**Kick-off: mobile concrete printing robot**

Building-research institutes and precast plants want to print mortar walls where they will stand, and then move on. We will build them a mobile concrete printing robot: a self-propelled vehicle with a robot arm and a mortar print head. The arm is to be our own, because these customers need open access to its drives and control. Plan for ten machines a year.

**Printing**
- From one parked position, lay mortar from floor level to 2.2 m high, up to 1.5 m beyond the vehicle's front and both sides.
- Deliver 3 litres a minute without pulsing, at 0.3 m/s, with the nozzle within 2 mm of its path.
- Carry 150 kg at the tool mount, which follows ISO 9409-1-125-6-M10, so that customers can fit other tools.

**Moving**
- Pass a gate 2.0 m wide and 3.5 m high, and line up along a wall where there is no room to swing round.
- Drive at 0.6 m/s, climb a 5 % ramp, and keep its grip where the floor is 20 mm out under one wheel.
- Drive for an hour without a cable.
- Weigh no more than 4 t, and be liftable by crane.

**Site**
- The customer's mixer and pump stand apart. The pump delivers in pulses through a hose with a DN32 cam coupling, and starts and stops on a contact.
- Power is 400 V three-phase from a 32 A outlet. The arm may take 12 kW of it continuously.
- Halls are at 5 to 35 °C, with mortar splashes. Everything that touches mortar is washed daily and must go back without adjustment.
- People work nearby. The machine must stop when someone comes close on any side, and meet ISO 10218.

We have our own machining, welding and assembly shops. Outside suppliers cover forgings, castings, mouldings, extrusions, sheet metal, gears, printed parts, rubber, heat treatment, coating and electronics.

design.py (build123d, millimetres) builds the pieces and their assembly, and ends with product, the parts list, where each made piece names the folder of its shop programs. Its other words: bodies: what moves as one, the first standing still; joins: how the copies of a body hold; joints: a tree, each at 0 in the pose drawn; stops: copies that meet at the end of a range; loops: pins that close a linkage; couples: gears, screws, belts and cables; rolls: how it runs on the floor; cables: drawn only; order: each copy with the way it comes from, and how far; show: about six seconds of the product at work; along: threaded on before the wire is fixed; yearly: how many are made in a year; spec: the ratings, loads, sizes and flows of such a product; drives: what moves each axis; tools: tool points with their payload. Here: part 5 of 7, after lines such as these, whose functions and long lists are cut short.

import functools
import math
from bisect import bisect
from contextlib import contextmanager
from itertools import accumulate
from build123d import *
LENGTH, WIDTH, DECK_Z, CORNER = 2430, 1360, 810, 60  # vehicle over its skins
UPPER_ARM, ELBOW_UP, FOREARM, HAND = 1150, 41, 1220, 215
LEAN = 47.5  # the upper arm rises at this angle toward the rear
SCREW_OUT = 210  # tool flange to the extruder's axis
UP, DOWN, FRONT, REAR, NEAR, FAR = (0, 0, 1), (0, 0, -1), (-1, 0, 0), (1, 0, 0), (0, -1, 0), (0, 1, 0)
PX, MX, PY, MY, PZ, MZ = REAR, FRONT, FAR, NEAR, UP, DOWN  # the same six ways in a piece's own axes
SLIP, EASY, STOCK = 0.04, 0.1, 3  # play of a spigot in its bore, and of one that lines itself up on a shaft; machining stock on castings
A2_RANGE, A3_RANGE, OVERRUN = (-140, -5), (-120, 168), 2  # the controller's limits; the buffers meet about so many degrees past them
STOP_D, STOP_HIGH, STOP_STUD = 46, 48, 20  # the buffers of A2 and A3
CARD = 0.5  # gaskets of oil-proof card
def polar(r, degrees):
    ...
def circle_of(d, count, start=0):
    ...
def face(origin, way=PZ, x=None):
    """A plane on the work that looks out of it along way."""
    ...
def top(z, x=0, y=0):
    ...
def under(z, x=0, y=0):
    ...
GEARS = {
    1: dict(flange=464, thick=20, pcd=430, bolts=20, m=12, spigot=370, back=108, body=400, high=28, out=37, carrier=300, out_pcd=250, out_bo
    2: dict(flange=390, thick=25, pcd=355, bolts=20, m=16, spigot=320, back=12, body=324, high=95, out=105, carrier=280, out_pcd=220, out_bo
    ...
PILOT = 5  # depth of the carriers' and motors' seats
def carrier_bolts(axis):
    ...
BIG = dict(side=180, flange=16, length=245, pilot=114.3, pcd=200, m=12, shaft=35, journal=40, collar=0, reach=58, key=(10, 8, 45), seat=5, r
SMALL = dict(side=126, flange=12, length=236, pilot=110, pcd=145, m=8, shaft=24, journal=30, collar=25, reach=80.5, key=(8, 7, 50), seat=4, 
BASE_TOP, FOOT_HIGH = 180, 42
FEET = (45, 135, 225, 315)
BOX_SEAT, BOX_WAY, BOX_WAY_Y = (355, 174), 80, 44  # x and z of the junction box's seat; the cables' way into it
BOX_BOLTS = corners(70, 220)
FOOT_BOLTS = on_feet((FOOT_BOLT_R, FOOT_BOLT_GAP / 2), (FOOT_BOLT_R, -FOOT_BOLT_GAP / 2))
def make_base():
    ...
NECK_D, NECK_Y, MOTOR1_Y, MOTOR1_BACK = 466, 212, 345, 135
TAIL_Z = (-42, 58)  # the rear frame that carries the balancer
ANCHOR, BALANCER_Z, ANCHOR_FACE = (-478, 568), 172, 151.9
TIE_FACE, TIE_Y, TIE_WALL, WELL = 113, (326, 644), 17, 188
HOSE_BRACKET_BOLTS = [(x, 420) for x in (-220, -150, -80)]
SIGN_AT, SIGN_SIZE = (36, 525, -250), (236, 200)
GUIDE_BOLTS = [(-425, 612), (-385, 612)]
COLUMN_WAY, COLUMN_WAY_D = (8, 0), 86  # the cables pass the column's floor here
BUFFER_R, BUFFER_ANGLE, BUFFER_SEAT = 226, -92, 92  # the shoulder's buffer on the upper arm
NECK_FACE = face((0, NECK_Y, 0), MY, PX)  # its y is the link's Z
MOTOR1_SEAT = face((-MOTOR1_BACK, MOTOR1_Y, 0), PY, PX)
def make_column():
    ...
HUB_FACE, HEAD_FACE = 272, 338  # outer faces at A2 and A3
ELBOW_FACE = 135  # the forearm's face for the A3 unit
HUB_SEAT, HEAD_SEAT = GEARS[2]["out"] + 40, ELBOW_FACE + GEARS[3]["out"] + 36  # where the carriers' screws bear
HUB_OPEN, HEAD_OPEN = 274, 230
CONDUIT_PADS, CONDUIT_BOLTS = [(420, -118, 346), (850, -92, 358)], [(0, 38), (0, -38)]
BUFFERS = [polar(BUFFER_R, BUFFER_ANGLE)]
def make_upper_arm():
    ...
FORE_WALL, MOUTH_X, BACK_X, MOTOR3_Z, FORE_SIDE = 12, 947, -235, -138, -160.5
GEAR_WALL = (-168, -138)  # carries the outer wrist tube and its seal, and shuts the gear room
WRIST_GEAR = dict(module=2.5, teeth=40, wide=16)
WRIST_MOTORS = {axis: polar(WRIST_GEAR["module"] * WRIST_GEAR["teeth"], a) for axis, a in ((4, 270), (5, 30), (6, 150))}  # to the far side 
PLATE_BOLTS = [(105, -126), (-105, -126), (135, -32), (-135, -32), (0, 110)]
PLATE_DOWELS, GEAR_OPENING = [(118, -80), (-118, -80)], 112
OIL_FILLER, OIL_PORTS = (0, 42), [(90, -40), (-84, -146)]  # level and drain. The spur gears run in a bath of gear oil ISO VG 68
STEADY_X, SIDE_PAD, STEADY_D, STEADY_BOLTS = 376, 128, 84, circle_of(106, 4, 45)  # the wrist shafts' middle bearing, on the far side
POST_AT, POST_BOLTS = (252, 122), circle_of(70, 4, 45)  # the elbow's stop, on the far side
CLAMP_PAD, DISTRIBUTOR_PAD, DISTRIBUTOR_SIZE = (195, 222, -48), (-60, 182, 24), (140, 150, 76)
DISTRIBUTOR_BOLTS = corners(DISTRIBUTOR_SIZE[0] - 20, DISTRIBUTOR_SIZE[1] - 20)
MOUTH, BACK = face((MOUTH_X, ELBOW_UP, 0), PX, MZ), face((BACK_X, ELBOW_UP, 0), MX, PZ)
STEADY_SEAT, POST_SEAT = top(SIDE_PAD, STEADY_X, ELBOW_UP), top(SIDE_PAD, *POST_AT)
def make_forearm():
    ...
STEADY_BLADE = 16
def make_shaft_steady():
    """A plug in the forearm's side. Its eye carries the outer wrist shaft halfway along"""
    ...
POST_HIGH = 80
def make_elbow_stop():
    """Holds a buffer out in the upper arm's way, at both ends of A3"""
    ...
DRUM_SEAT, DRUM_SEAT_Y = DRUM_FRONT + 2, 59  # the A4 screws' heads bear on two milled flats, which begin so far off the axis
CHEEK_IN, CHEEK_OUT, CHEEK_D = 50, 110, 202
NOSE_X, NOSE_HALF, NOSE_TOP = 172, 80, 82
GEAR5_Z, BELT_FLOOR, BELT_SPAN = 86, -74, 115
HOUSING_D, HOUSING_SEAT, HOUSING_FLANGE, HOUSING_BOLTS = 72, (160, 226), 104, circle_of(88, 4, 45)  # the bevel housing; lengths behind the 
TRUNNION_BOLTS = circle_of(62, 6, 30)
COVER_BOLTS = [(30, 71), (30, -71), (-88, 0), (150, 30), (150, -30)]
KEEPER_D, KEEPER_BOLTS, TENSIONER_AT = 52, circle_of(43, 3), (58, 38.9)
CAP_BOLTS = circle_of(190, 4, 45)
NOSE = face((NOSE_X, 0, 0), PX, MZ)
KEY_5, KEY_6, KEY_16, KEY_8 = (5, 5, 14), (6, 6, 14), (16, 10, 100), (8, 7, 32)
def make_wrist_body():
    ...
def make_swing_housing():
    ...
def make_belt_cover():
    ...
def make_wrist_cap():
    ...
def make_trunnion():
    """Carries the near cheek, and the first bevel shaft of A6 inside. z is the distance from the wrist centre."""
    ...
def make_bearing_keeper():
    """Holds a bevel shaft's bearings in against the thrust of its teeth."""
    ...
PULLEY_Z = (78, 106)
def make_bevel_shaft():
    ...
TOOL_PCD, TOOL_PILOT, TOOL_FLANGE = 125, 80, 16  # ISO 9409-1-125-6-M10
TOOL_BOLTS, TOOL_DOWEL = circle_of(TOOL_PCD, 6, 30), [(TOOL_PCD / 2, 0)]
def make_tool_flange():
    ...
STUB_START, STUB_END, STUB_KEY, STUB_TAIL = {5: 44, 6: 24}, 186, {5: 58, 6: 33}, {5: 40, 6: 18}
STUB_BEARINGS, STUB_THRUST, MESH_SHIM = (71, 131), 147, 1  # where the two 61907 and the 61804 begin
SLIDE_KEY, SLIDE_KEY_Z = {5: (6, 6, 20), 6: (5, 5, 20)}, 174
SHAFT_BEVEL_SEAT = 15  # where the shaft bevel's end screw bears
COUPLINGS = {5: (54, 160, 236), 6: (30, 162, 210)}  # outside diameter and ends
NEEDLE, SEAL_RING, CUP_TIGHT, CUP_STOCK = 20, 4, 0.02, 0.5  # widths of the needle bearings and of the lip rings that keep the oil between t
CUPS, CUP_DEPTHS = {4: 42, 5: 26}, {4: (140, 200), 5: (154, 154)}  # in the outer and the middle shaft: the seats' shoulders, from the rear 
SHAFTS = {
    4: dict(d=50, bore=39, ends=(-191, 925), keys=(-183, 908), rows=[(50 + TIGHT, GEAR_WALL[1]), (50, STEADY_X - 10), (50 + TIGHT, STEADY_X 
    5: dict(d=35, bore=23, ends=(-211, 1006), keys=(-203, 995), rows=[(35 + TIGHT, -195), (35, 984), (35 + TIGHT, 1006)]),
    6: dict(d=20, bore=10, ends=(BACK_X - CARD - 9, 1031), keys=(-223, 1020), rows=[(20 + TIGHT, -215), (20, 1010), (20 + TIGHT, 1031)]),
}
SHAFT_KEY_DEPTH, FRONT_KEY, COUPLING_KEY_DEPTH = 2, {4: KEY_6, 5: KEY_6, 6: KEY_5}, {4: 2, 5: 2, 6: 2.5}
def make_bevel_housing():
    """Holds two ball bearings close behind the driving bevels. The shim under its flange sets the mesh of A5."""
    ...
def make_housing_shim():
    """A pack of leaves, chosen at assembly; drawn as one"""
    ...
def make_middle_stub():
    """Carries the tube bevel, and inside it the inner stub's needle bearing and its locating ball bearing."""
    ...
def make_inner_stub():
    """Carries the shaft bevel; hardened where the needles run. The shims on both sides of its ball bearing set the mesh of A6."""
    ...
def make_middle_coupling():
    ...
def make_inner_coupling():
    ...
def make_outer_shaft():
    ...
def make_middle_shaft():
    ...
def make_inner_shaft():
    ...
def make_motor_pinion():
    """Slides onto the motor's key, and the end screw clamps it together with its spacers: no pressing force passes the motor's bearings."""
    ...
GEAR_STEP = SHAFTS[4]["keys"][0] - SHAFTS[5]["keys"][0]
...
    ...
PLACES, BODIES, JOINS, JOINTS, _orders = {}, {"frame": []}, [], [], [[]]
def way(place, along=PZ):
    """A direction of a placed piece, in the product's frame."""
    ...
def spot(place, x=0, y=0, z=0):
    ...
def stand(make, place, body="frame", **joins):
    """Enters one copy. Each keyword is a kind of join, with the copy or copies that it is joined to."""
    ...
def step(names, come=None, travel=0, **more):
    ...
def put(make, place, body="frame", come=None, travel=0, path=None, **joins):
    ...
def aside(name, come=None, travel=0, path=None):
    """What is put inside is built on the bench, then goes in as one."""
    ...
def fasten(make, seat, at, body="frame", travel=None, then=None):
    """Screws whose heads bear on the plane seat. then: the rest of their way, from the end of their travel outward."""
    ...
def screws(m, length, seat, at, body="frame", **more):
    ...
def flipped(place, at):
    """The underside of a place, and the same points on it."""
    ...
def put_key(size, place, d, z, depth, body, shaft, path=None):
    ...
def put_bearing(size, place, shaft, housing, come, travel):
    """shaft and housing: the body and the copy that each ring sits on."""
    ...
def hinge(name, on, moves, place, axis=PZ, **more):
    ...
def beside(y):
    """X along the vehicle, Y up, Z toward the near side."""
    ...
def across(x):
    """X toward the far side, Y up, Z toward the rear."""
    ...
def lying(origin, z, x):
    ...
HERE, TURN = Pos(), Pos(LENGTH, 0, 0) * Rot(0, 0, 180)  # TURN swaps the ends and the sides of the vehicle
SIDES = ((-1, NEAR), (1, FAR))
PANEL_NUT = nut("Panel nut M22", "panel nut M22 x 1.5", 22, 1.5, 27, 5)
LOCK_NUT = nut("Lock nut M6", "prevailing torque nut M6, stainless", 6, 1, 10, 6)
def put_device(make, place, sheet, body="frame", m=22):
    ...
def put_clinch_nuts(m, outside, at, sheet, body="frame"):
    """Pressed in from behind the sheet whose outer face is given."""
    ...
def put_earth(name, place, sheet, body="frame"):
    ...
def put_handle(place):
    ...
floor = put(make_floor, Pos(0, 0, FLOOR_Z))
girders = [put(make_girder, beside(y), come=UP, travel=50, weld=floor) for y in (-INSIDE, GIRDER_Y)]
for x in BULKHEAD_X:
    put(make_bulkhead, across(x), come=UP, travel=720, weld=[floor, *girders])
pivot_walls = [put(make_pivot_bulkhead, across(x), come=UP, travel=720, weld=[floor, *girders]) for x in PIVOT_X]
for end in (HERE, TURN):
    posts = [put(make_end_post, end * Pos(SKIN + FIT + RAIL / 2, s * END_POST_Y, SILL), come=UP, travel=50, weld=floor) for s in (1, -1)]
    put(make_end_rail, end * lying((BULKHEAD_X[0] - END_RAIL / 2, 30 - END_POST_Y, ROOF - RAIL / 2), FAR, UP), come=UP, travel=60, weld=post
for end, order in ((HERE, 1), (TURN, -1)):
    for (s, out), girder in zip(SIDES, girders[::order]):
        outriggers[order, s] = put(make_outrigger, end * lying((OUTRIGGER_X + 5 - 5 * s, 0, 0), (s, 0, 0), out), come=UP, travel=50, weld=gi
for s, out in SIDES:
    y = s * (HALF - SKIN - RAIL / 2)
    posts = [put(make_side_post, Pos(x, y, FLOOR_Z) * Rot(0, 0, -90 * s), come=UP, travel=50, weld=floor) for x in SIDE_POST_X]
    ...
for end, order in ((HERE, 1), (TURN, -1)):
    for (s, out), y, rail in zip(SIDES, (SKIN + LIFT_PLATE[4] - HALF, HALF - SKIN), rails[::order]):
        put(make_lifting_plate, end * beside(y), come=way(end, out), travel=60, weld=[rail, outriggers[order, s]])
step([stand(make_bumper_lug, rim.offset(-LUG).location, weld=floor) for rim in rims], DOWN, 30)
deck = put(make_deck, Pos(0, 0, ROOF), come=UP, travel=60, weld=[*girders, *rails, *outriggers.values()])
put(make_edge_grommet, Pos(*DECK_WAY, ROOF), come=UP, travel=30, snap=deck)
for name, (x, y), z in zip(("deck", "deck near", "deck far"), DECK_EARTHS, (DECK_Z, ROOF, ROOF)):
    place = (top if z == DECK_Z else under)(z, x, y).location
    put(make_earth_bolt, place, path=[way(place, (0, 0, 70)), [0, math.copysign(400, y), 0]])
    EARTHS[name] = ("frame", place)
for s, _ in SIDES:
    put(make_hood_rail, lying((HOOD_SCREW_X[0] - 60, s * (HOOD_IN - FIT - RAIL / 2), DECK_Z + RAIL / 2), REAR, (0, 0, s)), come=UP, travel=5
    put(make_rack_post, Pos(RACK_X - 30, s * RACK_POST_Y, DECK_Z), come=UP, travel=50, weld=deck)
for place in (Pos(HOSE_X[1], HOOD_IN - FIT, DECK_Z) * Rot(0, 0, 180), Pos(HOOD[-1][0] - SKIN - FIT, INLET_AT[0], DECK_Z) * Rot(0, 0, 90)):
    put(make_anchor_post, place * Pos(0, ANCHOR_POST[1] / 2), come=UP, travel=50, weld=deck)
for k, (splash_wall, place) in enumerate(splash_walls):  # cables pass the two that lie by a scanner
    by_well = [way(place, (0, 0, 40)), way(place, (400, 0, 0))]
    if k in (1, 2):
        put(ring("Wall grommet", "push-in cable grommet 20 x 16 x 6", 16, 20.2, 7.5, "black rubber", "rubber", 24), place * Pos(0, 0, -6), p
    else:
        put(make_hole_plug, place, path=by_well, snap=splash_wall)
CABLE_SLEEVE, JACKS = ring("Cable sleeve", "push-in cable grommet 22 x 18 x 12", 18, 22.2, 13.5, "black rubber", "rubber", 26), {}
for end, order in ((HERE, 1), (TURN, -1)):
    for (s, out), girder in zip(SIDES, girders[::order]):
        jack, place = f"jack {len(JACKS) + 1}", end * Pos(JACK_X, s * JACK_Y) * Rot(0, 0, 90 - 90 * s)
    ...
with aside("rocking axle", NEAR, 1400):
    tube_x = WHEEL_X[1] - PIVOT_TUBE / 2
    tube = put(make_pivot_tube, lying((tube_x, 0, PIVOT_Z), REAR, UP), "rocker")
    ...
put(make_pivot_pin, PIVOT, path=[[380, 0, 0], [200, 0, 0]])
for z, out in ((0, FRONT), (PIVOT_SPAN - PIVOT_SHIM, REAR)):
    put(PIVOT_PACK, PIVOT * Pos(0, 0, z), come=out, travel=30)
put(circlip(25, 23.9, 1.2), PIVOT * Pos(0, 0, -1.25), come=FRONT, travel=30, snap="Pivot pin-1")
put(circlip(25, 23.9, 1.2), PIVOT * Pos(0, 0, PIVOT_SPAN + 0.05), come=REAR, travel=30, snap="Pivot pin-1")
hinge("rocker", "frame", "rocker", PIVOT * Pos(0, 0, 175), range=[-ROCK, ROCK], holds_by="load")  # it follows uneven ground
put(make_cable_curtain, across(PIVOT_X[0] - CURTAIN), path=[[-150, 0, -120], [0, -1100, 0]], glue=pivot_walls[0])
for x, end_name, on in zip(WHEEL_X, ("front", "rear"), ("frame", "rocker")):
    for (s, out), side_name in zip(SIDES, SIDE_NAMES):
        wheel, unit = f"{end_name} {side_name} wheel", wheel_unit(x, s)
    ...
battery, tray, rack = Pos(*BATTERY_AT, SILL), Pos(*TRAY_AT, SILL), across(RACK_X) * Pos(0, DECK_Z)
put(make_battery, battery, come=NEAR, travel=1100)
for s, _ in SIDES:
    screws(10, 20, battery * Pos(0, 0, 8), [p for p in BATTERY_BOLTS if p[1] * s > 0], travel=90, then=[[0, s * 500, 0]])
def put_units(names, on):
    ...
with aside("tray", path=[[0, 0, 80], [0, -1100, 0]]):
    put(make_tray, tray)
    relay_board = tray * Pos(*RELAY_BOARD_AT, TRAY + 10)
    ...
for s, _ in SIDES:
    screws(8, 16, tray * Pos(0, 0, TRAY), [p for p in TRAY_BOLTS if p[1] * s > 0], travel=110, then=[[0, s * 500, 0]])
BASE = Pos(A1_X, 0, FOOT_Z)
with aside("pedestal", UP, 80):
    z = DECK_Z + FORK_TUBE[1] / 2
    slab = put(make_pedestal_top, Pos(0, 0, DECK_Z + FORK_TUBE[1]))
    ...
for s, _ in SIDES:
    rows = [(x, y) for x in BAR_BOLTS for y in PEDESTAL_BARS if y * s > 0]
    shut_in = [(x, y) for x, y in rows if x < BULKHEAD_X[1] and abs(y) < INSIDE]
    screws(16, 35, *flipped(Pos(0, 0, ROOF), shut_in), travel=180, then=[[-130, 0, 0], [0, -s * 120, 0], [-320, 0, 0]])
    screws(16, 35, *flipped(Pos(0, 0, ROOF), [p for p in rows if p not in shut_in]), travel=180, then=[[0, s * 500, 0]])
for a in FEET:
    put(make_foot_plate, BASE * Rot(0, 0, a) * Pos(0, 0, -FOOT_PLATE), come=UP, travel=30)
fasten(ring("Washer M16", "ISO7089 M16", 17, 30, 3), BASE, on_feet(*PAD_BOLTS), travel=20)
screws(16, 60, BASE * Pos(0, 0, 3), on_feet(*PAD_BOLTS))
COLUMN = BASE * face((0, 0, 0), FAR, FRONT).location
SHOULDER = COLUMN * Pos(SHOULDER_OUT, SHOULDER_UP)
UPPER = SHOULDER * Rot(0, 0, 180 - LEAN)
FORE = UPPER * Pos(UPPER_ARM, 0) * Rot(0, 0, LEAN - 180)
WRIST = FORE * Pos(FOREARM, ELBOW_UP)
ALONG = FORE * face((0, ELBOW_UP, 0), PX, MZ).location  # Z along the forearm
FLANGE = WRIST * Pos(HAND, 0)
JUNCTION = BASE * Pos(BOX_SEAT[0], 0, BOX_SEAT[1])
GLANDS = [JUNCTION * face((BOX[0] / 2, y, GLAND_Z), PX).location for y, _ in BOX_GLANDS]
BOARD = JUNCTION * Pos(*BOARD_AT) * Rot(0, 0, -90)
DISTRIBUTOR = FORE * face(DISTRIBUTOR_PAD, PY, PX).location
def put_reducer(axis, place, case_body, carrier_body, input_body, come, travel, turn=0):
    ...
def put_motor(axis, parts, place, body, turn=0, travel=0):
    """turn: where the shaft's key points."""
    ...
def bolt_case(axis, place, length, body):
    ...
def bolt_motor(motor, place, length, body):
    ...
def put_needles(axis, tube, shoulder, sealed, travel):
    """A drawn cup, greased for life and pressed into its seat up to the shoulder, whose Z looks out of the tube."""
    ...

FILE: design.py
def put_wrist_shaft(make, axis, line):
    """A long shaft with its needle bearings, its front key and its coupling, built on the bench."""
    s, body = SHAFTS[axis], f"shaft {axis}"
    shaft = put(make, line, body)
    for end, deep, look, inward in zip(s["ends"], CUP_DEPTHS.get(axis, ()), (under, top), (1, -1)):
        put_needles(axis, shaft, line * look(end + inward * deep).location, inward > 0, deep + 10)
    put_key(FRONT_KEY[axis], line, s["d"], s["keys"][1], COUPLING_KEY_DEPTH[axis], body, shaft)
    if axis in COUPLINGS:
        put(make_middle_coupling if axis == 5 else make_inner_coupling, line * Pos(0, 0, FOREARM) * Rot(180, 0, 0), body, FRONT, 40, press=shaft)
    return shaft


def put_bevel_housing(place):
    """Both driving bevels on their stubs and bearings, built on the bench."""
    at = lambda z: place * Pos(0, 0, z)
    pack = ring("Stub shim", "shim ring pack 28 x 32, about 1 thick, chosen at assembly", 28, 31.9, MESH_SHIM, "bright steel")
    housing = put(make_bevel_housing, place, "wrist")
    with aside("middle stub", REAR, 200):
        middle = put(make_middle_stub, place, "shaft 5")
        put_needles(5, middle, place * under(STUB_START[5] + NEEDLE).location, False, 30)
        put(pack, at(STUB_THRUST - MESH_SHIM), "shaft 5", REAR, 50)
        with aside("inner stub", REAR, 170):
            inner = put(make_inner_stub, place, "shaft 6")
            put_bearing((61804, 20, 32, 7), at(STUB_THRUST), ("shaft 6", inner), ("shaft 5", middle), REAR, 50)
            put(make_shaft_circlip, at(STUB_THRUST + 7.05), "shaft 6", REAR, 40, snap=inner)
            put_key(SLIDE_KEY[6], place, STUB_TAIL[6], SLIDE_KEY_Z, COUPLING_KEY_DEPTH[6], "shaft 6", inner)
        put(pack, at(STUB_THRUST + 7), "shaft 5", REAR, 50)
        put(make_bore_circlip, at(STUB_THRUST + 7.05 + MESH_SHIM), "shaft 5", REAR, 50, snap=middle)
        put_bearing((61907, 35, 55, 10), at(STUB_BEARINGS[1]), ("shaft 5", middle), ("wrist", housing), FRONT, 110)
        put_key(SLIDE_KEY[5], place, STUB_TAIL[5], SLIDE_KEY_Z, COUPLING_KEY_DEPTH[5], "shaft 5", middle)
    put_bearing((61907, 35, 55, 10), at(STUB_BEARINGS[0]), ("shaft 5", middle), ("wrist", housing), FRONT, 70)
    put(circlip(35, 33, 1.5), at(STUB_BEARINGS[0] - 1.55), "shaft 5", FRONT, 60, snap=middle)
    for axis, stub in ((5, middle), (6, inner)):
        put_key(KEY_6, place, SHAFTS[axis]["d"], STUB_KEY[axis], SHAFT_KEY_DEPTH, f"shaft {axis}", stub)
    put_bevel(make_tube_bevel, place, "shaft 5", FRONT, 60, press=middle)
    put(make_shaft_bevel, place, "shaft 6", FRONT, 40, press=inner)  # it lies inside the tube bevel, so a screw holds it from the front
    fasten(button_screw(5, 16), place * under(SHAFT_BEVEL_SEAT).location, [(0, 0)], "shaft 6")
    put(make_housing_shim, at(HOUSING_SEAT[1]), "wrist", FRONT, 230)


def put_bevel(make, place, body, come, travel, **joins):
    """Onto its key, and locked by its set screw. It is pressed onto a bare shaft, but slides onto a reducer's input."""
    put(make, place, body, come, travel, **joins)
    fasten(make_set_screw, place * BEVEL_SCREWS[make.piece], [(0, 0)], body, 20)


def put_keeper(place, body):
    put(make_bearing_keeper, place * Pos(0, 0, -BELT_FLOOR), body, way(place), 45)
    fasten(button_screw(4, 8), place * Pos(0, 0, 2 - BELT_FLOOR), KEEPER_BOLTS, body, 45)


def put_bevel_shaft(place, body, housing):
    """A shaft with its two bearings and its keys, built on the bench."""
    shaft = put(make_bevel_shaft, place, body)
    put_bearing((6003, 17, 35, 10), place * Pos(0, 0, 47), (body, shaft), housing, way(place, MZ), 45)
    put_bearing((6003, 17, 35, 10), place * Pos(0, 0, 64), (body, shaft), housing, way(place), 50)
    put_key(KEY_5, place, 14, 30, 3, body, shaft)
    put_key(KEY_5, place, 15, 92, 3, body, shaft)
    return shaft

with aside("arm", UP, 100):
    put(make_base, BASE)
    put(make_junction_box, JUNCTION, come=UP, travel=30)
    fasten(ring("Large washer M6", "large washer ISO 7093, 6.4 x 18 x 1.6", 6.4, 18, 1.6, "zinc steel"), JUNCTION * Pos(0, 0, 4), BOX_BOLTS, travel=130)
    screws(6, 16, JUNCTION * Pos(0, 0, 5.6), BOX_BOLTS, travel=130)
    for make, place, (_, m) in zip((make_large_gland, make_gland), GLANDS, BOX_GLANDS):
        put(make, place, come=REAR, travel=30)
        put(nut(f"Panel nut M{m}", f"panel nut M{m} x 1.5", m, 1.5, m + 8, 5), place * Pos(0, 0, -9), path=[[-14, 0, 0], [0, 0, 110]])
    put(make_box_grommet, JUNCTION * Pos(0, BOX_WAY_Y, 4), come=UP, travel=120, press="Junction box-1")
    for make, y in zip((make_terminal_block, make_wrist_terminal_block), BLOCK_Y):
        put(make, JUNCTION * Pos(0, y, BLOCK_Z), come=UP, travel=110)
        fasten(tapping_screw(4.2, 13), JUNCTION * Pos(0, y, BLOCK_Z + 3), BLOCK_POSTS, travel=110)
    put(make_resolver_board, BOARD, come=UP, travel=100)
    fasten(tapping_screw(2.9, 9.5), BOARD * Pos(0, 0, 1.6), BOARD_POSTS, travel=100)
    put(make_junction_gasket, JUNCTION * Pos(0, 0, BOX[2] - (LID_GAP + LID_FOAM) / 2), come=UP, travel=30)
    with aside("junction lid", UP, 30):
        put_earth("junction lid", JUNCTION * under(BOX[2], 0, LID_EARTH).location, put(make_junction_lid, JUNCTION * Pos(0, 0, BOX[2])))
    fasten(tapping_screw(4.2, 13), JUNCTION * Pos(0, 0, BOX[2] + 2), LID_SCREWS)
    hinge("A1", "frame", "column", BASE * Pos(0, 0, NECK_Y), MZ, range=[-185, 185])
    with aside("column", UP, 60):
        column = put(make_column, COLUMN, "column")
        put_reducer(1, COLUMN * NECK_FACE.location, "column", "frame", "rotor 1", DOWN, 150)
        bolt_case(1, COLUMN * NECK_FACE.location, 45, "column")
    screws(16, 55, *flipped(BASE * Pos(0, 0, BASE_TOP - PILOT - 32), carrier_bolts(1)))
    put(make_column_grommet, COLUMN * face((COLUMN_WAY[0], MOTOR1_Y + STOCK, 0), PY, PX).location, "column", UP, 420, press=column)
    seat = COLUMN * MOTOR1_SEAT.location * Rot(180, 0, 0)
    put_motor(1, MAIN_SERVO, seat, "column", travel=420)
    bolt_motor(BIG, seat, 35, "column")

    hinge("A2", "column", "upper arm", SHOULDER * Pos(0, 0, 50), MZ, range=[a + 180 - LEAN for a in A2_RANGE])
    put_reducer(2, SHOULDER, "column", "upper arm", "rotor 2", FAR, 80, 180)
    bolt_case(2, SHOULDER, 45, "column")
    seat = SHOULDER * Pos(0, 0, -GEARS[2]["back"]) * Rot(0, 0, 180)
    put_motor(2, MAIN_SERVO, seat, "column", travel=330)
    bolt_motor(BIG, seat, 35, "column")
    PLACES["A2 reducer carrier"][0] = UPPER
    stop_buffer = lambda name: buffer(name, STOP_D, STOP_HIGH, STOP_STUD, "#efe6d8 plastic", "stop pin in a polyurethane sleeve")
    with aside("upper arm", FAR, 120):
        upper = put(make_upper_arm, UPPER, "upper arm")
        put(stop_buffer("Shoulder buffer"), UPPER * under(BUFFER_SEAT, *BUFFERS[0]).location, "upper arm", NEAR, 50)
    screws(16, 65, UPPER * Pos(0, 0, HUB_SEAT), carrier_bolts(2), "upper arm")

    hinge("A3", "upper arm", "forearm", FORE * Pos(0, 0, ELBOW_FACE), MZ, range=[a - 180 + LEAN for a in A3_RANGE])
    with aside("forearm", NEAR, 80):
        forearm = put(make_forearm, FORE, "forearm")
        put_reducer(3, FORE * Pos(0, 0, ELBOW_FACE), "forearm", "upper arm", "rotor 3", FAR, 290, 180)
        PLACES["A3 reducer carrier"][0] = UPPER * Pos(UPPER_ARM, 0, ELBOW_FACE)
        bolt_case(3, FORE * Pos(0, 0, ELBOW_FACE), 35, "forearm")
        seat = FORE * Pos(0, 0, MOTOR3_Z) * Rot(0, 0, 180)
        put_motor(3, MAIN_SERVO, seat, "forearm", travel=110)
        bolt_motor(BIG, seat, 35, "forearm")
        post = FORE * POST_SEAT.location
        put(make_elbow_stop, post, "forearm", FAR, 30)
        screws(12, 30, post * Pos(0, 0, 14), POST_BOLTS, "forearm", travel=90)
        put(stop_buffer("Elbow buffer"), post * Pos(0, 0, POST_HIGH), "forearm", FAR, 50)

        # three concentric shafts with their keys up, so that each pinion slides through the gears before its own
        toward = {axis: math.degrees(math.atan2(y, -x)) for axis, (x, y) in WRIST_MOTORS.items()}
        line = ALONG * Rot(0, 0, 90)
        hinge("A4", "forearm", "wrist", ALONG * Pos(0, 0, MOUTH_X), range=[-350, 350])
        shafts, steady = {}, FORE * STEADY_SEAT.location
        with aside("shaft steady", FAR, 190):
            eye = put(make_shaft_steady, steady, "forearm")
            put_bearing((61810, 50, 65, 7), ALONG * Pos(0, 0, STEADY_X + STEADY_BLADE / 2 - 10), ("shaft 4", "Outer shaft-1"), ("forearm", eye), FRONT, 30)
        screws(8, 20, steady * Pos(0, 0, 8), STEADY_BOLTS, "forearm")
        with aside("outer shaft", FRONT, 1200):
            shafts[4] = put_wrist_shaft(make_outer_shaft, 4, line)
        put_reducer(4, FORE * MOUTH.location, "forearm", "wrist", "shaft 4", FRONT, 90, 90)
        bolt_case(4, FORE * MOUTH.location, 30, "forearm")
        put(ring("Gear room seal", "rotary shaft seal 50 x 72 x 8, type A, FKM", 50, 72.2, 8, "black rubber", "rubber"), ALONG * Pos(0, 0, GEAR_WALL[0] + 17), "forearm", REAR, 120, press=forearm)
        put_bearing((6010, 50, 80, 16), ALONG * Pos(0, 0, GEAR_WALL[0]), ("shaft 4", shafts[4]), ("forearm", forearm), REAR, 110)
        put(ring("Distance ring", "distance ring 50 x 59 x 7, ground", 50.1, 59, 7, "bright steel"), ALONG * Pos(0, 0, GEAR_WALL[0] - 7), "shaft 4", REAR, 110)
        with aside("middle shaft", FRONT, 1220):
            shafts[5] = put_wrist_shaft(make_middle_shaft, 5, line)
        with aside("inner shaft", FRONT, 1320):
            shafts[6] = put_wrist_shaft(make_inner_shaft, 6, line)
        # the rings behind the gears locate the long shafts, which carry no thrust; the shim sets their end play
        shim = 4 + CARD
        for axis, make, behind, thick in ((4, make_outer_gear, ring("Thrust bearing 35", "needle thrust bearing AXK 3552 with two washers, 35 x 52 x 4", 35.1, 52, 4, "bright steel"), 4),
                                          (5, make_middle_gear, ring("Thrust bearing 20", "needle thrust bearing AXK 2035 with two washers, 20 x 35 x 4", 20.1, 35, 4, "bright steel"), 4),
                                          (6, make_inner_gear, ring("Shim ring", f"shim ring pack 20 x 25, about {shim} thick, chosen at assembly", 20.1, 25, shim, "bright steel"), shim)):
            z = SHAFTS[axis]["keys"][0]
            put_key(KEY_6, line, SHAFTS[axis]["d"], z, SHAFT_KEY_DEPTH, f"shaft {axis}", shafts[axis], [way(line, (6, 0, 0)), [120, 0, 0]])
            put(make, line * Pos(0, 0, z - WRIST_GEAR["wide"] / 2), f"shaft {axis}", REAR, 110, press=shafts[axis])
            put(behind, line * Pos(0, 0, z - WRIST_GEAR["wide"] / 2 - thick), f"shaft {min(axis + 1, 6)}", REAR, 110)
            hinge(f"shaft {axis}", "forearm", f"shaft {axis}", ALONG * Pos(0, 0, z), MZ)
        back = FORE * BACK.location * Pos(0, 0, CARD)
        step([stand(make, back * Pos(x, y, -CARD - 12), "forearm", press=forearm) for make, (x, y) in zip((make_plate_dowel, make_diamond_pin), PLATE_DOWELS)], REAR, 30)
        put(make_plate_gasket, back * Pos(0, 0, -CARD), "forearm", REAR, 30)
        with aside("motor plate", REAR, 50):
            plate_ = put(make_motor_plate, back, "forearm")
            put_bearing((61904, 20, 37, 9), back, ("shaft 6", shafts[6]), ("forearm", plate_), FRONT, 30)
        screws(8, 30, back * Pos(0, 0, MOTOR_PLATE), PLATE_BOLTS, "forearm")
        fasten(make_oil_plug, back * Pos(0, 0, MOTOR_PLATE), [OIL_FILLER, *OIL_PORTS], "forearm", 30)
        for axis, plugs in ((4, 0), (5, 90), (6, 90)):
            (x, y), rotor = WRIST_MOTORS[axis], f"rotor {axis}"
            seat, turn = ALONG * Pos(-x, y, BACK_X - MOTOR_PLATE - 2 * CARD), 2 * toward[axis] - 90 + 180 / WRIST_GEAR["teeth"]
            with aside(f"motor {axis}", REAR, 110):
                put_motor(axis, WRIST_SERVO, seat * Rot(0, 0, plugs), "forearm", turn - plugs)
                put(make_motor_gasket, seat, "forearm", FRONT, 100)
                stack = seat * Rot(0, 0, turn) * Pos(0, 0, SMALL["collar"])
                for gear in (6, 5, 4):
                    make, wide = (make_motor_pinion, WRIST_GEAR["wide"]) if gear == axis else (make_pinion_spacer, GEAR_STEP)
                    put(make, stack, rotor, FRONT, 80)
                    stack *= Pos(0, 0, wide)
                put(ring("Pinion washer", "shaft end washer 6.6 x 32 x 3", 6.6, 32, 3, "zinc steel"), stack, rotor, FRONT, 20)
                fasten(button_screw(6, 16), stack * Pos(0, 0, 3), [(0, 0)], rotor)
            bolt_motor(SMALL, seat, 25, "forearm")

        with aside("wrist", FRONT, 120):  # its meshes are set on the bench; then its stubs slide into the couplings
            put(make_wrist_body, WRIST, "wrist")
            from_centre = line * Pos(0, 0, FOREARM) * Rot(180, 0, 0)
            with aside("bevel housing", REAR, 250):
                put_bevel_housing(from_centre)
            screws(6, 20, from_centre * Pos(0, 0, HOUSING_SEAT[1] + MESH_SHIM + 8), HOUSING_BOLTS, "wrist")
            hinge("A5", "wrist", "hand", WRIST, MZ, range=[-125, 125])
            swing = put(make_swing_housing, WRIST, "hand", FRONT, 200)
            with aside("A5 unit", FAR, 110):
                put_reducer(5, WRIST * Pos(0, 0, GEAR5_Z), "hand", "wrist", "input 5", None, 0)
                put_key(KEY_5, WRIST, 14, 32, 3, "input 5", "A5 reducer input-1")
                put_bevel(make_bend_bevel, WRIST, "input 5", NEAR, 40)
            hinge("input 5", "wrist", "input 5", WRIST * Pos(0, 0, 60))
            screws(10, 55, WRIST * Pos(0, 0, GEAR5_Z + 2), carrier_bolts(5), "wrist")
            bolt_case(5, WRIST * Pos(0, 0, GEAR5_Z), 25, "hand")
            put(make_wrist_cap, WRIST * Pos(0, 0, CHEEK_OUT), "hand", FAR, 30)
            fasten(button_screw(5, 12), WRIST * Pos(0, 0, CHEEK_OUT + 4), CAP_BOLTS, "hand")
            cheek = WRIST * Rot(180, 0, 0)  # Z toward the near side
            first, second = cheek * Rot(0, 0, 5), cheek * Pos(BELT_SPAN, 0) * Rot(0, 0, 185)
            with aside("trunnion", NEAR, 120):
                trunnion = put(make_trunnion, cheek, "wrist")
                put_bearing((61916, 80, 110, 16), cheek * Pos(0, 0, 56), ("wrist", trunnion), ("hand", swing), FAR, 50)
                with aside("first bevel shaft", NEAR, 70):
                    shaft = put_bevel_shaft(first, "first bevel shaft", ("wrist", trunnion))
                put_keeper(cheek, "wrist")
                put_bevel(make_small_bevel, first, "first bevel shaft", FAR, 40, press=shaft)
            screws(6, 40, cheek * Pos(0, 0, 76), TRUNNION_BOLTS, "wrist")
            put(make_small_bevel, second, "second bevel shaft", FRONT, 100, press="Bevel shaft-2")
            with aside("second bevel shaft", NEAR, 110):
                put_bevel_shaft(second, "second bevel shaft", ("hand", swing))
            fasten(make_set_screw, second * BEVEL_SCREWS["Small bevel"], [(0, 0)], "second bevel shaft", 100)
            put_keeper(cheek * Pos(BELT_SPAN, 0), "hand")
            with aside("belt drive", NEAR, 50):  # both pulleys slide on and off together, with the belt laid round them
                step([stand(make_pulley, first, "first bevel shaft"), stand(make_pulley, second, "second bevel shaft")])
                step([stand(make_belt, cheek * Pos(0, 0, BELT_Z), "hand")], in_place="wound")
            for place, name, on in ((first, "first bevel shaft", "wrist"), (second, "second bevel shaft", "hand")):
                put(ring("End washer", "shaft end washer 5.5 x 20 x 2", 5.5, 20, 2, "zinc steel"), place * Pos(0, 0, PULLEY_Z[1]), name, NEAR, 20)
                fasten(button_screw(5, 12), place * Pos(0, 0, PULLEY_Z[1] + 2), [(0, 0)], name)
                hinge(name, on, name, place * Pos(0, 0, 60))
            put(make_tensioner, cheek * Pos(*TENSIONER_AT), "hand", NEAR, 50)
            fasten(button_screw(5, 40), cheek * Pos(0, 0, BELT_Z + 9), [TENSIONER_AT], "hand")
            put(make_belt_cover, cheek * Pos(0, 0, CHEEK_OUT), "hand", NEAR, 30)
            screws(5, 12, cheek * Pos(0, 0, CHEEK_OUT + 4), COVER_BOLTS, "hand")
            nose = WRIST * NOSE.location
            hinge("A6", "hand", "tool", nose, range=[-350, 350])
            with aside("A6 unit", FRONT, 80):
                put_reducer(6, nose, "hand", "tool", "input 6", None, 0)
                apex = nose * Pos(0, 0, BELT_SPAN - NOSE_X)
                put_key(KEY_5, apex, 14, 32, 3, "input 6", "A6 reducer input-1", [way(apex, (3.2, 0, 0)), [40, 0, 0]])
                put_bevel(make_small_bevel, apex, "input 6", REAR, 40)
            hinge("input 6", "hand", "input 6", nose)
            bolt_case(6, nose, 25, "hand")
        screws(10, 65, ALONG * Pos(0, 0, FOREARM - DRUM_SEAT), carrier_bolts(4), "wrist")
        tool_face = nose * Pos(0, 0, HAND - NOSE_X)
        with aside("tool flange", FRONT, 30):  # its dowel is pressed in on the bench
            tool_flange = put(make_tool_flange, tool_face * Pos(0, 0, -TOOL_FLANGE), "tool")
            put(make_dowel, tool_face * Pos(*TOOL_DOWEL[0], -14), "tool", FRONT, 30, press=tool_flange)
        screws(8, 20, tool_face * Pos(0, 0, -9), carrier_bolts(6), "tool")
    screws(16, 60, UPPER * Pos(UPPER_ARM, 0, HEAD_SEAT), carrier_bolts(3), "upper arm")
    for make, x, z, mouth in ((make_shoulder_cover, 0, HUB_FACE, HUB_OPEN), (make_elbow_cover, UPPER_ARM, HEAD_FACE, HEAD_OPEN)):
        put(make_grommet, UPPER * Pos(x, 0, z), "upper arm", FAR, 30, snap=put(make, UPPER * Pos(x, 0, z), "upper arm", FAR, 40))
        screws(6, 12, UPPER * Pos(x, 0, z + 3), circle_of(mouth + 22, 6), "upper arm")
    for x, y, z in CONDUIT_PADS:
        put(make_conduit_clamp, UPPER * Pos(x, y, z), "upper arm", FAR, 30)
        screws(6, 20, UPPER * Pos(x, y, z + 10), CONDUIT_BOLTS, "upper arm")

    # balancer
    anchor = COLUMN * Pos(*ANCHOR, BALANCER_Z) * Rot(0, 0, math.degrees(math.atan2(LUG_AT.Y - ANCHOR[1], LUG_AT.X - ANCHOR[0])))
    lug = anchor * Pos(BALANCER_SPAN, 0)
    put(ring("Lug bush", "wrapped bush 35 x 39 x 40", 35.02, 39.06, 40, "bronze", "bronze"), lug * Pos(0, 0, -20), "upper arm", FAR, 60, press=upper)
    step([stand(make_balancer_cylinder, anchor, "balancer"), stand(make_balancer_rod, anchor, "balancer rod")], turn={"at": spot(lug), "axis": list(FAR), "angle": -12}, path=[[110, 0, 40], [0, 300, 0]])
    put(make_anchor_pin, anchor * Pos(0, 0, ANCHOR_FACE - BALANCER_Z), "column", FAR, 110)
    screws(12, 110, anchor * Pos(0, 0, ANCHOR_FACE - BALANCER_Z + ANCHOR_HEAD), [(0, 0)], "column")
    pin = put(make_rod_pin, lug, "balancer rod", FAR, 100)
    put(circlip(35, 33, 1.5), lug * Pos(0, 0, -CLEVIS - 1.55), "balancer rod", NEAR, 15, snap=pin)
    hinge("balancer", "column", "balancer", anchor)
    JOINTS.append({"name": "balancer rod", "type": "slide", "on": "balancer", "moves": "balancer rod", "at": spot(anchor, 300), "axis": way(anchor, PX), "range": [-76, 248]})

    put(make_sign, COLUMN * Pos(*SIGN_AT) * Rot(180, 0, 0), "column", NEAR, 30, glue=column)  # foam tape
    HOSE_CLAMPS = [COLUMN * face((x, HOSE_SHELF, HOSE_OUT), PY, PX).location for x in HOSE_CLAMPS_X]
    put(make_hose_bracket, COLUMN, "column", FAR, 300)
    screws(8, 16, COLUMN * Pos(0, 0, TIE_FACE + HOSE_SHELF_T), HOSE_BRACKET_BOLTS, "column")
    for place in HOSE_CLAMPS:
        put(make_conduit_clamp, place, "column", UP, 30)
        screws(6, 25, place * Pos(0, 0, 10), CONDUIT_BOLTS, "column")
        fasten(LOCK_NUT, *flipped(place * Pos(0, 0, -HOSE_SHELF_T), CONDUIT_BOLTS), "column", 20)
    tail = COLUMN * Pos(0, 0, TAIL_Z[0])
    put(make_cable_guide, tail, "column", NEAR, 30)
    screws(8, 20, *flipped(tail * Pos(0, 0, -5), GUIDE_BOLTS), "column")
    CONNECTOR = tail * face((-462, 0, 0), PX, PY).location
    put(make_connector_box, CONNECTOR, "column", NEAR, 200)
    screws(5, 16, CONNECTOR * Pos(0, 0, 5), HOLDER_EARS, "column")
    put(make_distributor, DISTRIBUTOR, "forearm", UP, 30)
    screws(6, 12, DISTRIBUTOR * Pos(0, 0, 5), DISTRIBUTOR_BOLTS, "forearm")
for k, a in enumerate(FEET):
    pair, out = FOOT_BOLTS[2 * k : 2 * k + 2], [way(Rot(0, 0, a), (500, 0, 0))]
    fasten(ring("Washer M24", "ISO7089 M24", 25, 44, 4), BASE * Pos(0, 0, FOOT_HIGH), pair, travel=20, then=out)
    fasten(hex_bolt(24, 80), BASE * Pos(0, 0, FOOT_HIGH + 4), pair, then=out)

# ------------------------------------------------------------ extruder (TIG welds)
HOPPER = FLANGE * face((SCREW_OUT, LID_Y, 0), PY, PX).location  # Z up from the lid, X forward, Y to the near side
put(make_centring_ring, tool_face, "tool", FRONT, 30)
with aside("bracket", FRONT, 40):
    carrier = put(make_hopper_lid, HOPPER * Pos(0, 0, -LID), "tool")
    upright = put(make_back_plate, tool_face, "tool", UP, 30, weld=carrier)
    for z in (GUSSET_Z, -GUSSET_Z - 8):
        put(make_gusset, FLANGE * Pos(0, 0, z), "tool", UP, 200, weld=[carrier, upright])
screws(10, 30, tool_face * Pos(0, 0, BACK_PLATE), TOOL_BOLTS, "tool")

foot = tool_face * face((0, BACK_TOP, BACK_PLATE / 2), PY, PX).location
HEAD_CLAMP = FLANGE * face((*MAST_TIP, MAST_Z), (*polar(1, 90 - MAST_TILT), 0), PZ).location * Pos(0, 0, 10)
with aside("mast", UP, 60):
    mast = put(make_mast, FLANGE * Pos(0, 0, MAST_Z - MAST_T / 2), "tool")
    put(make_mast_foot, foot, "tool", DOWN, 30, weld=mast)
    put(make_clamp_seat, HEAD_CLAMP * Pos(0, 0, -10), "tool", way(HEAD_CLAMP), 30, weld=mast)
screws(8, 20, foot * Pos(0, 0, 8), MAST_BOLTS, "tool")
ELBOW_CLAMP = FORE * face(CLAMP_PAD, PY, PZ).location
for place, body_, length in ((HEAD_CLAMP, "tool", 75), (ELBOW_CLAMP, "forearm", 80)):
    put(make_hose_clamp, place, body_, way(place), 30)
    put(make_hose_clamp, place * Pos(0, 0, 2 * CLAMP_HALF) * Rot(180, 0, 0), body_, way(place), 30)
    fasten(ring("Large washer M8", "large washer ISO 7093, 8.4 x 24 x 2", 8.4, 24, 2, "zinc steel"), place * Pos(0, 0, 2 * CLAMP_HALF), CLAMP_BOLTS, body_, 20)
    screws(8, length, place * Pos(0, 0, 2 * CLAMP_HALF + 2), CLAMP_BOLTS, body_)
step([stand(make_hopper_dowel, HOPPER * Pos(x, y, -24), "tool", press=carrier) for x, y in RIM_DOWELS], DOWN, 30)
put(make_sensor_box, HOPPER * Pos(*SENSOR_BOX), "tool", UP, 30)
screws(6, 12, HOPPER * Pos(*SENSOR_BOX, 5), SENSOR_BOX_BOLTS, "tool")
put(CABLE_SLEEVE, HOPPER * Pos(*SENSOR_WAY, -LID), "tool", UP, 30, press=carrier)
put(make_breather, HOPPER * Pos(*BREATHER_AT), "tool", UP, 30)
put(make_level_probe, HOPPER * Pos(*PROBE_AT), "tool", UP, PROBE + 20)
step([stand(make_screw_gearmotor, HOPPER, "tool"), stand(make_screw_gearmotor_output, HOPPER, "auger")], path=[[0, 0, 8], [-400, 0, 0]])
with aside("bearing block", DOWN, 80):
    housing = put(make_bearing_block, HOPPER, "tool")
    put(make_o_ring, HOPPER * Pos(0, 0, -LID - O_RING_GAP / 2), "tool", UP, 30)
    for z in (-86, -79):
        put(ring("Lip seal", "rotary shaft seal 30 x 47 x 7, type A, FKM", 30, 47.2, 7, "black rubber", "rubber"), HOPPER * Pos(0, 0, z), "tool", UP, 100, press=housing)
    with aside("drive shaft", UP, 150):
        shaft = put(make_drive_shaft, HOPPER, "auger")
        put_bearing(SCREW_BEARING, HOPPER * Pos(0, 0, SCREW_BEARING_Z[0]), ("auger", shaft), ("tool", housing), DOWN, 90)
        put_bearing(SCREW_BEARING, HOPPER * Pos(0, 0, SCREW_BEARING_Z[1]), ("auger", shaft), ("tool", housing), UP, 80)
        put_key(KEY_8, HOPPER, 24 - SLIP, 22, 4, "auger", shaft)
    put(make_thrust_circlip, HOPPER * Pos(0, 0, THRUST_CLIP_Z + 0.05), "tool", UP, 70, snap=housing)
fasten(ring("Bonded seal", "bonded seal M8, 8.7 x 14 x 1, nitrile, 400 bar", 8.7, 14, 1, "zinc steel"), *flipped(HOPPER * Pos(0, 0, -LID - 10), GEARMOTOR_BOLTS), "tool", 20)
screws(8, 35, *flipped(HOPPER * Pos(0, 0, -LID - 11), GEARMOTOR_BOLTS), "tool")
with aside("auger", DOWN, 50):
    stem = put(make_auger_shaft, HOPPER * Pos(0, 0, FLIGHT_END + FLIGHT - AUGER_SPIGOT), "auger")
    put(make_auger, HOPPER * Pos(0, 0, FLIGHT_END), "auger", DOWN, 40, weld=stem)
    put(make_scraper, HOPPER * Rot(0, 0, 180), "auger", REAR, 30, weld=stem)
cross = HOPPER * face((15, 0, CROSS_PIN_Z), PX).location
put(make_shoulder_screw, cross, "auger", FRONT, 50)
put(LOCK_NUT, cross * Pos(0, 0, -36), "auger", REAR, 20)
hinge("screw", "tool", "auger", HOPPER * Pos(0, 0, -40))
inlet = HOPPER * Pos(0, 0, BARREL_TOP - INLET_DROP)
COUPLING = inlet * face(INLET_LINE[2], Vector(INLET_LINE[2]) - Vector(INLET_LINE[1]), PY).location * Rot(0, 0, 45)
with aside("hopper", DOWN, 600):
    barrel = put(make_hopper_barrel, HOPPER * Pos(0, 0, CONE_TOP), "tool")
    put(make_hopper_rim, HOPPER * Pos(0, 0, BARREL_TOP - GASKET_GAP - RIM), "tool", UP, 40, weld=barrel)
    cone = put(make_hopper_cone, HOPPER * Pos(0, 0, OUTLET_TOP), "tool", DOWN, 30, weld=barrel)
    spout = HOPPER * Pos(0, 0, OUTLET_TOP) * Rot(0, 0, -90)
    seat = spout * face((LINER_D / 2 - LINER_KEY_IN, 0, LINER_KEY_Z), PX, PZ).location
    put(make_liner_key, seat, "tool", way(seat), 20, weld=put(make_outlet_tube, spout, "tool", DOWN, 30, weld=cone))
    pipe = put(make_inlet_pipe, inlet, "tool", FRONT, 80, weld=barrel)
    put(make_hose_coupling, COUPLING, "tool", way(COUPLING), 30, weld=pipe)
    overflow = HOPPER * Pos(0, 0, BARREL_TOP - OVERFLOW_DROP) * Rot(0, 0, -90)
    put(make_overflow_cap, overflow * Pos(*OVERFLOW_LINE[2]), "tool", DOWN, 30, press=put(make_overflow_pipe, overflow, "tool", FAR, 30, weld=barrel))
    put(make_outlet_liner, spout * Pos(0, 0, -OUTLET), "tool", DOWN, 170)
    put(make_hopper_gasket, HOPPER * Pos(0, 0, BARREL_TOP - (GASKET_GAP + GASKET) / 2), "tool", UP, 20)
for s, _ in SIDES:
    screws(6, 25, HOPPER, [p for p in RIM_BOLTS if p[1] * s < 0], "tool", travel=160, then=[[0, s * 200, 0]])
put(make_nozzle, HOPPER * Pos(0, 0, OUTLET_TOP - OUTLET), "tool", DOWN, 30)
CAMERA, shelf = HOPPER * CAMERA_SEAT.location, HOPPER * Pos(0, 0, -LID - HANGER_DROP)
put(make_sensor_hanger, HOPPER, "tool", DOWN, 30)
screws(6, 12, *flipped(HOPPER * Pos(0, 0, -LID - 3), SENSOR_BOLTS), "tool")
put(make_camera, CAMERA, "tool", way(CAMERA), 30)
screws(5, 12, *flipped(CAMERA * Pos(0, 0, -3), CAMERA_BOLTS), "tool")
put(make_height_sensor, shelf, "tool", NEAR, 120)
screws(5, 12, shelf * Pos(0, 0, 3), GAUGE_BOLTS, "tool")

# ------------------------------------------------------------ controller and hood
transformer = Pos(*TRANSFORMER_AT, DECK_Z)
put(make_transformer, transformer, come=UP, travel=50)
fasten(ring("Washer M10", "ISO7089 M10", 10.5, 20, 2), transformer * Pos(0, 0, 8), TRANSFORMER_BOLTS, travel=20)
screws(10, 20, transformer * Pos(0, 0, 10), TRANSFORMER_BOLTS)
put(make_rack_plate, rack, come=REAR, travel=30)
screws(6, 12, rack * Pos(0, 0, RACK), [(s * RACK_POST_Y, z) for s in (1, -1) for z in RACK_BOLT_Z])
put_units(ON_RACK, rack * Pos(0, 0, RACK))
hood, wall, hood_back = beside(0), beside(-HOOD_HALF), across(HOOD[-1][0])
SLOPE, HOSE_SEATS = hood * HOOD_FACE.location, [face((x, HOOD_HALF, ANCHOR_Z), FAR, REAR).location for x in HOSE_X]
INLET, walls = hood_back * Pos(*INLET_AT), (wall, beside(HOOD_HALF) * Rot(0, 180, 0))
hood_screws = [[(x * way(place, PX)[0], DECK_Z + RAIL / 2) for x in HOOD_SCREW_X] for place in walls]
for k, (place, row, seat) in enumerate(zip(walls, hood_screws, (HOSE_SEATS[1], INLET)), 1):
    step([stand(make_rail_shim, place * Pos(x, y, -SKIN - FIT), glue=f"Hood rail-{k}") for x, y in row], way(place), 20)
    put(make_anchor_shim, seat * Pos(0, 0, -SKIN - FIT), come=way(seat), travel=20, glue=f"Anchor post-{k}")
with aside("hood", path=[[0, 0, 60], [0, 0, 830], [1400, 0, 0]]):  # onto a bead of sealant
    front = put(make_hood_front, hood)
    near = put(make_near_hood_side, beside(-HOOD_IN), come=NEAR, travel=30, weld=front)
    far = put(make_far_hood_side, beside(HOOD_HALF), come=FAR, travel=30, weld=front)
    roof = put(make_hood_roof, hood, come=UP, travel=150, weld=[front, near, far])
    rear = put(make_hood_back, hood_back * Pos(0, 0, -SKIN), come=REAR, travel=30, weld=[near, far, roof])
    put_earth("hood", hood_back * Pos(-490, 990, -SKIN) * Rot(180, 0, 0), rear)
    for place, at, sheet in ((hood_back, HOOD_WAY_BOLTS, rear), (wall, HOLDER_BOLTS, near), (SLOPE * Pos(*PLUG_AT), PLUG_BOLTS, front)):
        put_clinch_nuts(4, place, at, sheet)
    put_clinch_nuts(6, HOSE_SEATS[0], CONDUIT_BOLTS, far)
    put(make_conduit_clamp, HOSE_SEATS[0], come=FAR, travel=30)
    screws(6, 16, HOSE_SEATS[0] * Pos(0, 0, 10), CONDUIT_BOLTS)
    for x in HOOKS_AT:
        stem = put(make_hook_stem, wall * face((x, 1522, 3), PY).location, come=NEAR, travel=30, weld=near)
        put(make_cable_hook, wall * Pos(x, 1580, 6), come=NEAR, travel=30, weld=stem)
    with aside("pendant holder", NEAR, 30):
        bracket = put(make_pendant_bracket, wall)
        put(make_pendant_cradle, wall, come=NEAR, travel=30, weld=bracket)
        loop = put(make_cable_loop, wall, come=DOWN, travel=30, weld=bracket)
        put(make_loop_strap, wall * Pos(*STRAP_AT, 6), come=NEAR, travel=30, weld=loop)
    fasten(button_screw(4, 6), wall * Pos(0, 0, SKIN), HOLDER_BOLTS)
    TOWER = Pos(TOWER_X, 0, HOOD[5][1])
    put_device(make_signal_tower, TOWER, SKIN)
    put(make_arm_socket, SLOPE * Pos(*PLUG_AT), come=way(SLOPE), travel=40)
    screws(4, 10, SLOPE * Pos(*PLUG_AT, 5), PLUG_BOLTS)
    put(make_arm_plug, SLOPE * Pos(*PLUG_AT), come=way(SLOPE), travel=40)
    for at in HOOD_GLANDS:
        put_device(make_gland, SLOPE * Pos(*at), SKIN, m=32)
    SWITCH, PENDANT = hood_back * Pos(*SWITCH_AT), hood_back * Pos(*PENDANT_AT)
    put_device(make_pendant_socket, PENDANT, SKIN, m=25)
    put_device(make_switch_handle, SWITCH, SKIN)
    put(make_switch_block, SWITCH, come=FRONT, travel=50)
    for x, y in FAN_AT:
        put(make_fan, hood_back * Pos(x, y, -SKIN) * Rot(180, 0, 0), come=FRONT, travel=30)
        put(make_fan_filter, hood_back * Pos(x, y), come=REAR, travel=30)
        fasten(button_screw(4, 16), hood_back * Pos(x, y, 4), FAN_BOLTS)
for place, row in zip(walls, hood_screws):
    fasten(button_screw(6, 16), place, row)
for make, place in ((make_pump_coupling, HOSE_SEATS[1]), (make_mains_inlet, INLET)):  # through the hood into their posts
    put(make, place, come=way(place), travel=30)
    screws(8, 30, place * Pos(0, 0, 10), ANCHOR_BOLTS, travel=120)
hatch_seat = hood_back * Pos(0, 0, HATCH_GAP)
put(make_hatch_gasket, hood_back * Pos(0, 0, (HATCH_GAP - HATCH_FOAM) / 2), come=REAR, travel=20)
with aside("hood hatch", REAR, 40):
    hood_hatch = put(make_hood_hatch, hatch_seat)
    put_earth("hood hatch", hatch_seat * Pos(-380, 960) * Rot(180, 0, 0), hood_hatch)
    for at in HOOD_HANDLES:
        put_handle(hatch_seat * Pos(*at, SKIN))
    for at in VENT_AT:
        put_clinch_nuts(4, hatch_seat * Pos(*at, SKIN), VENT_BOLTS, hood_hatch)
        put(make_vent_filter, hatch_seat * Pos(*at, SKIN), come=REAR, travel=30)
        fasten(button_screw(4, 10), hatch_seat * Pos(*at, SKIN + 4), VENT_BOLTS)
fasten(button_screw(4, 10), hatch_seat * Pos(0, 0, SKIN), HOOD_WAY_BOLTS)

# ------------------------------------------------------------ skins, doors, scanners and bumper
STOP_COLLAR = ring("Stop collar", "legend plate 60 for an emergency stop", 22.3, 60, 1, "yellow plastic", "plastic")
DOOR_NAMES, CONTROLS, SCANNERS = ("battery door", "panel door"), {}, []
DOOR_PARTS = ((make_battery_door, make_battery_door_spacer, make_battery_door_rebate, make_battery_door_gasket), (make_panel_door, make_panel_door_spacer, make_panel_door_rebate, make_panel_door_gasket))
outer = beside(-HALF)


def put_stop(place, body):
    put(STOP_COLLAR, place, body, way(place), 20)
    return put_device(make_stop_button, place * Pos(0, 0, 1), SKIN + 1, body)


def put_plugs(outside, row, sheet, body="frame"):
    step([stand(make_grey_plug, outside * Pos(*at), body, snap=sheet) for at in at_plug_height(row)], way(outside), 20)


for k, (end, s) in enumerate([(end, s) for end in (HERE, TURN) for s in (1, -1)], 1):
    put(make_post_shim, end * across(SKIN) * Pos(s * END_POST_Y, 0), come=way(end, FRONT), travel=20, glue=f"End post-{k}")

for end, make, wheels in ((HERE, make_near_skin, WHEEL_X), (TURN, make_far_skin, [LENGTH - x for x in WHEEL_X])):
    side = end * outer
    with aside(make.piece.lower(), way(side), 150):
        skin = put(make, end)
        put(make_cable_bush, side * Pos(*SCANNER_WAY), come=way(side), travel=20, snap=skin)
        for x in wheels:
            put(make_arch_strip, side * Pos(x, 0, -SKIN - ARCH_STRIP), come=way(side, MZ), travel=30, weld=skin)  # spot welds
        put_earth(make.piece.lower(), side * Pos(1010 if end is HERE else LENGTH - 1250, 700, -SKIN) * Rot(180, 0, 0), skin)
        if make is make_far_skin:
            put_clinch_nuts(4, side, SIDE_BOLTS, skin)
            put(make_side_gasket, side * Pos(0, 0, (HATCH_GAP - HATCH_FOAM) / 2), come=way(side), travel=20)
            put_earth("side hatch", side * Pos(LENGTH - 1250, 540, HATCH_GAP) * Rot(180, 0, 0), put(make_side_hatch, side * Pos(0, 0, HATCH_GAP), come=way(side), travel=30))
            fasten(button_screw(4, 10), side * Pos(0, 0, HATCH_GAP + SKIN), SIDE_BOLTS)
            ISOLATOR = side * Pos(*ISOLATOR_AT)
            put_device(make_isolator_handle, ISOLATOR, SKIN)
            put(make_isolator_block, ISOLATOR, come=NEAR, travel=50)
        else:
            for door, (make_leaf, make_spacer, make_rebate, make_gasket), (x0, x1, z0, z1), row in zip(DOOR_NAMES, DOOR_PARTS, DOORS, DOOR_PLUGS):
                spacer = put(make_spacer, outer * Pos(0, 0, -SKIN - DOOR_GAP), come=FAR, travel=30, weld=skin)
                rebate = put(make_rebate, outer * Pos(0, 0, -2 * SKIN - DOOR_GAP), come=FAR, travel=30, weld=spacer)
                put(make_gasket, outer * Pos(0, 0, -SKIN - (DOOR_GAP + DOOR_FOAM) / 2), come=NEAR, travel=30, glue=rebate)  # self-adhesive
                leaf = put(make_leaf, outer * Pos(0, 0, -SKIN), door, NEAR, 30)
                put_plugs(outer, row, leaf, door)
                pins = [Pos(x0 + HINGE_AXIS[0], -HALF - HINGE_AXIS[1], z) for z in (z0 + 70, z1 - 70)]
                for place in pins:
                    step([stand(make_hinge_frame_leaf, place, weld=skin), stand(make_hinge_door_leaf, place, door, weld=leaf)], FAR, 30)
                put_earth(door, outer * Pos(x0 + 70, 540, -SKIN) * Rot(180, 0, 0), leaf, door)
                hinge(door, "frame", door, pins[0], MZ, range=[0, 104], after={door + " lock": 90}, holds_by="hand")
            put(make_hook_backing, outer * Pos(0, 0, -SKIN - 5), DOOR_NAMES[0], FAR, 30, weld="Battery door-1")
            for x in HOOK_X:
                put(make_door_hook, outer * Pos(x, HOOK_Z), DOOR_NAMES[0], NEAR, 30, weld="Battery door-1")
            for door, (x0, x1, z0, z1), lock_z in zip(DOOR_NAMES, DOORS, LOCK_Z):
                place = outer * Pos(x1 - LOCK_IN, lock_z)
                pair = [stand(make_lock_body, place, door), stand(make_lock_spindle, place, door + " lock")]
                step(pair, NEAR, 40)
                put(PANEL_NUT, place * Pos(0, 0, -SKIN - 5), door, FAR, 30)
                put(make_lock_tongue, place, door + " lock", FAR, 30)
                behind = place * under(-18).location
                fasten(ring("Large washer M4", "large washer ISO 7093, 4.3 x 12 x 1", 4.3, 12, 1, "zinc steel"), behind, [(0, 0)], door + " lock", 20)
                fasten(button_screw(4, 10), behind * Pos(0, 0, 1), [(0, 0)], door + " lock")
                hinge(door + " lock", door, door + " lock", place, holds_by=pair)
            panel = outer * Pos(0, 0, SKIN)
            put_clinch_nuts(4, outer, PANEL_BOLTS, "Panel door-1", DOOR_NAMES[1])
            put(make_control_panel, outer, DOOR_NAMES[1], NEAR, 30)
            fasten(button_screw(4, 6), panel, PANEL_BOLTS, DOOR_NAMES[1])
            for make_device, places in ((make_selector, SELECTORS), (make_speed_knob, [BLUE_KNOB]), (make_key_switch, [KEY_SWITCH]), (make_lamp, [LAMP]), (make_socket, SOCKETS)):
                for at in places:
                    CONTROLS[put_device(make_device, panel * Pos(*at), SKIN, DOOR_NAMES[1])] = panel * Pos(*at)
            put_stop(panel * Pos(*PANEL_STOP), DOOR_NAMES[1])
            put_stop(outer * Pos(*SIDE_STOP), "frame")
            put_device(make_reset_button, panel * Pos(*RESET), SKIN, DOOR_NAMES[1])
            put_device(make_mode_knob, outer * Pos(*MODE_KNOB), SKIN)
            put_plugs(outer, SKIN_PLUGS, skin)
            put(make_hole_plug, outer * Pos(*SIDE_PLUG), come=NEAR, travel=20, snap=skin)
    fasten(button_screw(5, 10), side, [(x if end is HERE else LENGTH - x, SIDE_SCREW_Z) for x in SIDE_POST_X])
    for x in (LIFT_X, LENGTH - LIFT_X):
        put(make_hoist_ring, side * Pos(x, LIFT_Z - 8), come=way(side), travel=30)
        screws(20, 50, side * Pos(x, LIFT_Z - 8, 26), [(0, 0)])
    for x in wheels:
        with aside(f"wheel cover {len(PLACES.get('Wheel cover', [])) + 1}", way(side), 30):
            put(make_wheel_cover, side * Pos(x, 0, -SKIN))
            put_handle(side * Pos(x, HANDLE_Z))
        fasten(button_screw(5, 8), side * Pos(x, 0), ARCH_BOLTS)
    mount = side * Pos(LENGTH, 0)
    corner = mount * Pos(-CORNER / 2, 0, -CORNER / 2) * Rot(0, 45, 0) * Pos(0, 0, SCANNER_WING)
    with aside(f"scanner holder {len(SCANNERS) + 1}", way(side), 30):
        put(make_scanner_bracket, corner, come=way(corner), travel=30, weld=put(make_scanner_wing, mount))
    screws(6, 16, mount * Pos(0, 0, SCANNER_WING), [(-x, z) for x, z in SCANNER_BOLTS])
    SCANNERS.append(corner * face((0, SCANNER_Z, SCANNER_OUT), PY).location)
    step([stand(make_scanner_base, SCANNERS[-1]), stand(make_scanner_head, SCANNERS[-1])], way(corner), 150)
    screws(5, 10, *flipped(SCANNERS[-1] * Pos(0, 0, -3), SCANNER_FEET))
for end in (HERE, TURN):
    front = end * across(0) * Rot(0, 180, 0)
    with aside(f"end skin {1 + (end is TURN)}", way(front), 30):
        skin = put(make_end_skin, front * Pos(0, 0, -SKIN))
        put_clinch_nuts(4, front, HATCH_BOLTS, skin)
        put_plugs(front, END_PLUGS, skin)
    fasten(button_screw(5, 16), front, [(s * (END_POST_Y + y), z) for s in (1, -1) for y in (12, -12) for z in SKIN_SCREW_Z])
    put(make_hatch, front, come=way(front), travel=30)
    fasten(button_screw(4, 6), front * Pos(0, 0, 1.5), HATCH_BOLTS)
z, off = BUMPER_Z + BUMPER[1] / 2, BUMPER[0] / 2
for make, start, out, bolts, edge, past in ((make_near_bumper_rail, (LENGTH, -HALF - off, z), NEAR, [LENGTH - x for x in BUMPER_X], make_side_edge, 20), (make_far_bumper_rail, (0, HALF + off, z), FAR, BUMPER_X, make_side_edge, 20),
                                            (make_end_bumper_rail, (-off, -HALF - 15, z), FRONT, [HALF + 15 + y for y in BUMPER_Y], make_end_edge, 10), (make_end_bumper_rail, (LENGTH + off, HALF + 15, z), REAR, [HALF + 15 + y for y in BUMPER_Y], make_end_edge, 10)):
    place = lying(start, Vector(out).cross(Vector(UP)), out)
    with aside(f"bumper {len(PLACES.get('Side safety edge', []) + PLACES.get('End safety edge', [])) + 1}", out, 40):  # rail and edge come off as one
        put(edge, place * Pos(off, 0, -past), come=out, travel=30, glue=put(make, place))  # structural tape
    fasten(cap_screw(6, 16), place * face((BUMPER[2] - off, BUMPER_BOLT_Z - z, 0), PX, PZ).location, [(at, 0) for at in bolts], travel=60)
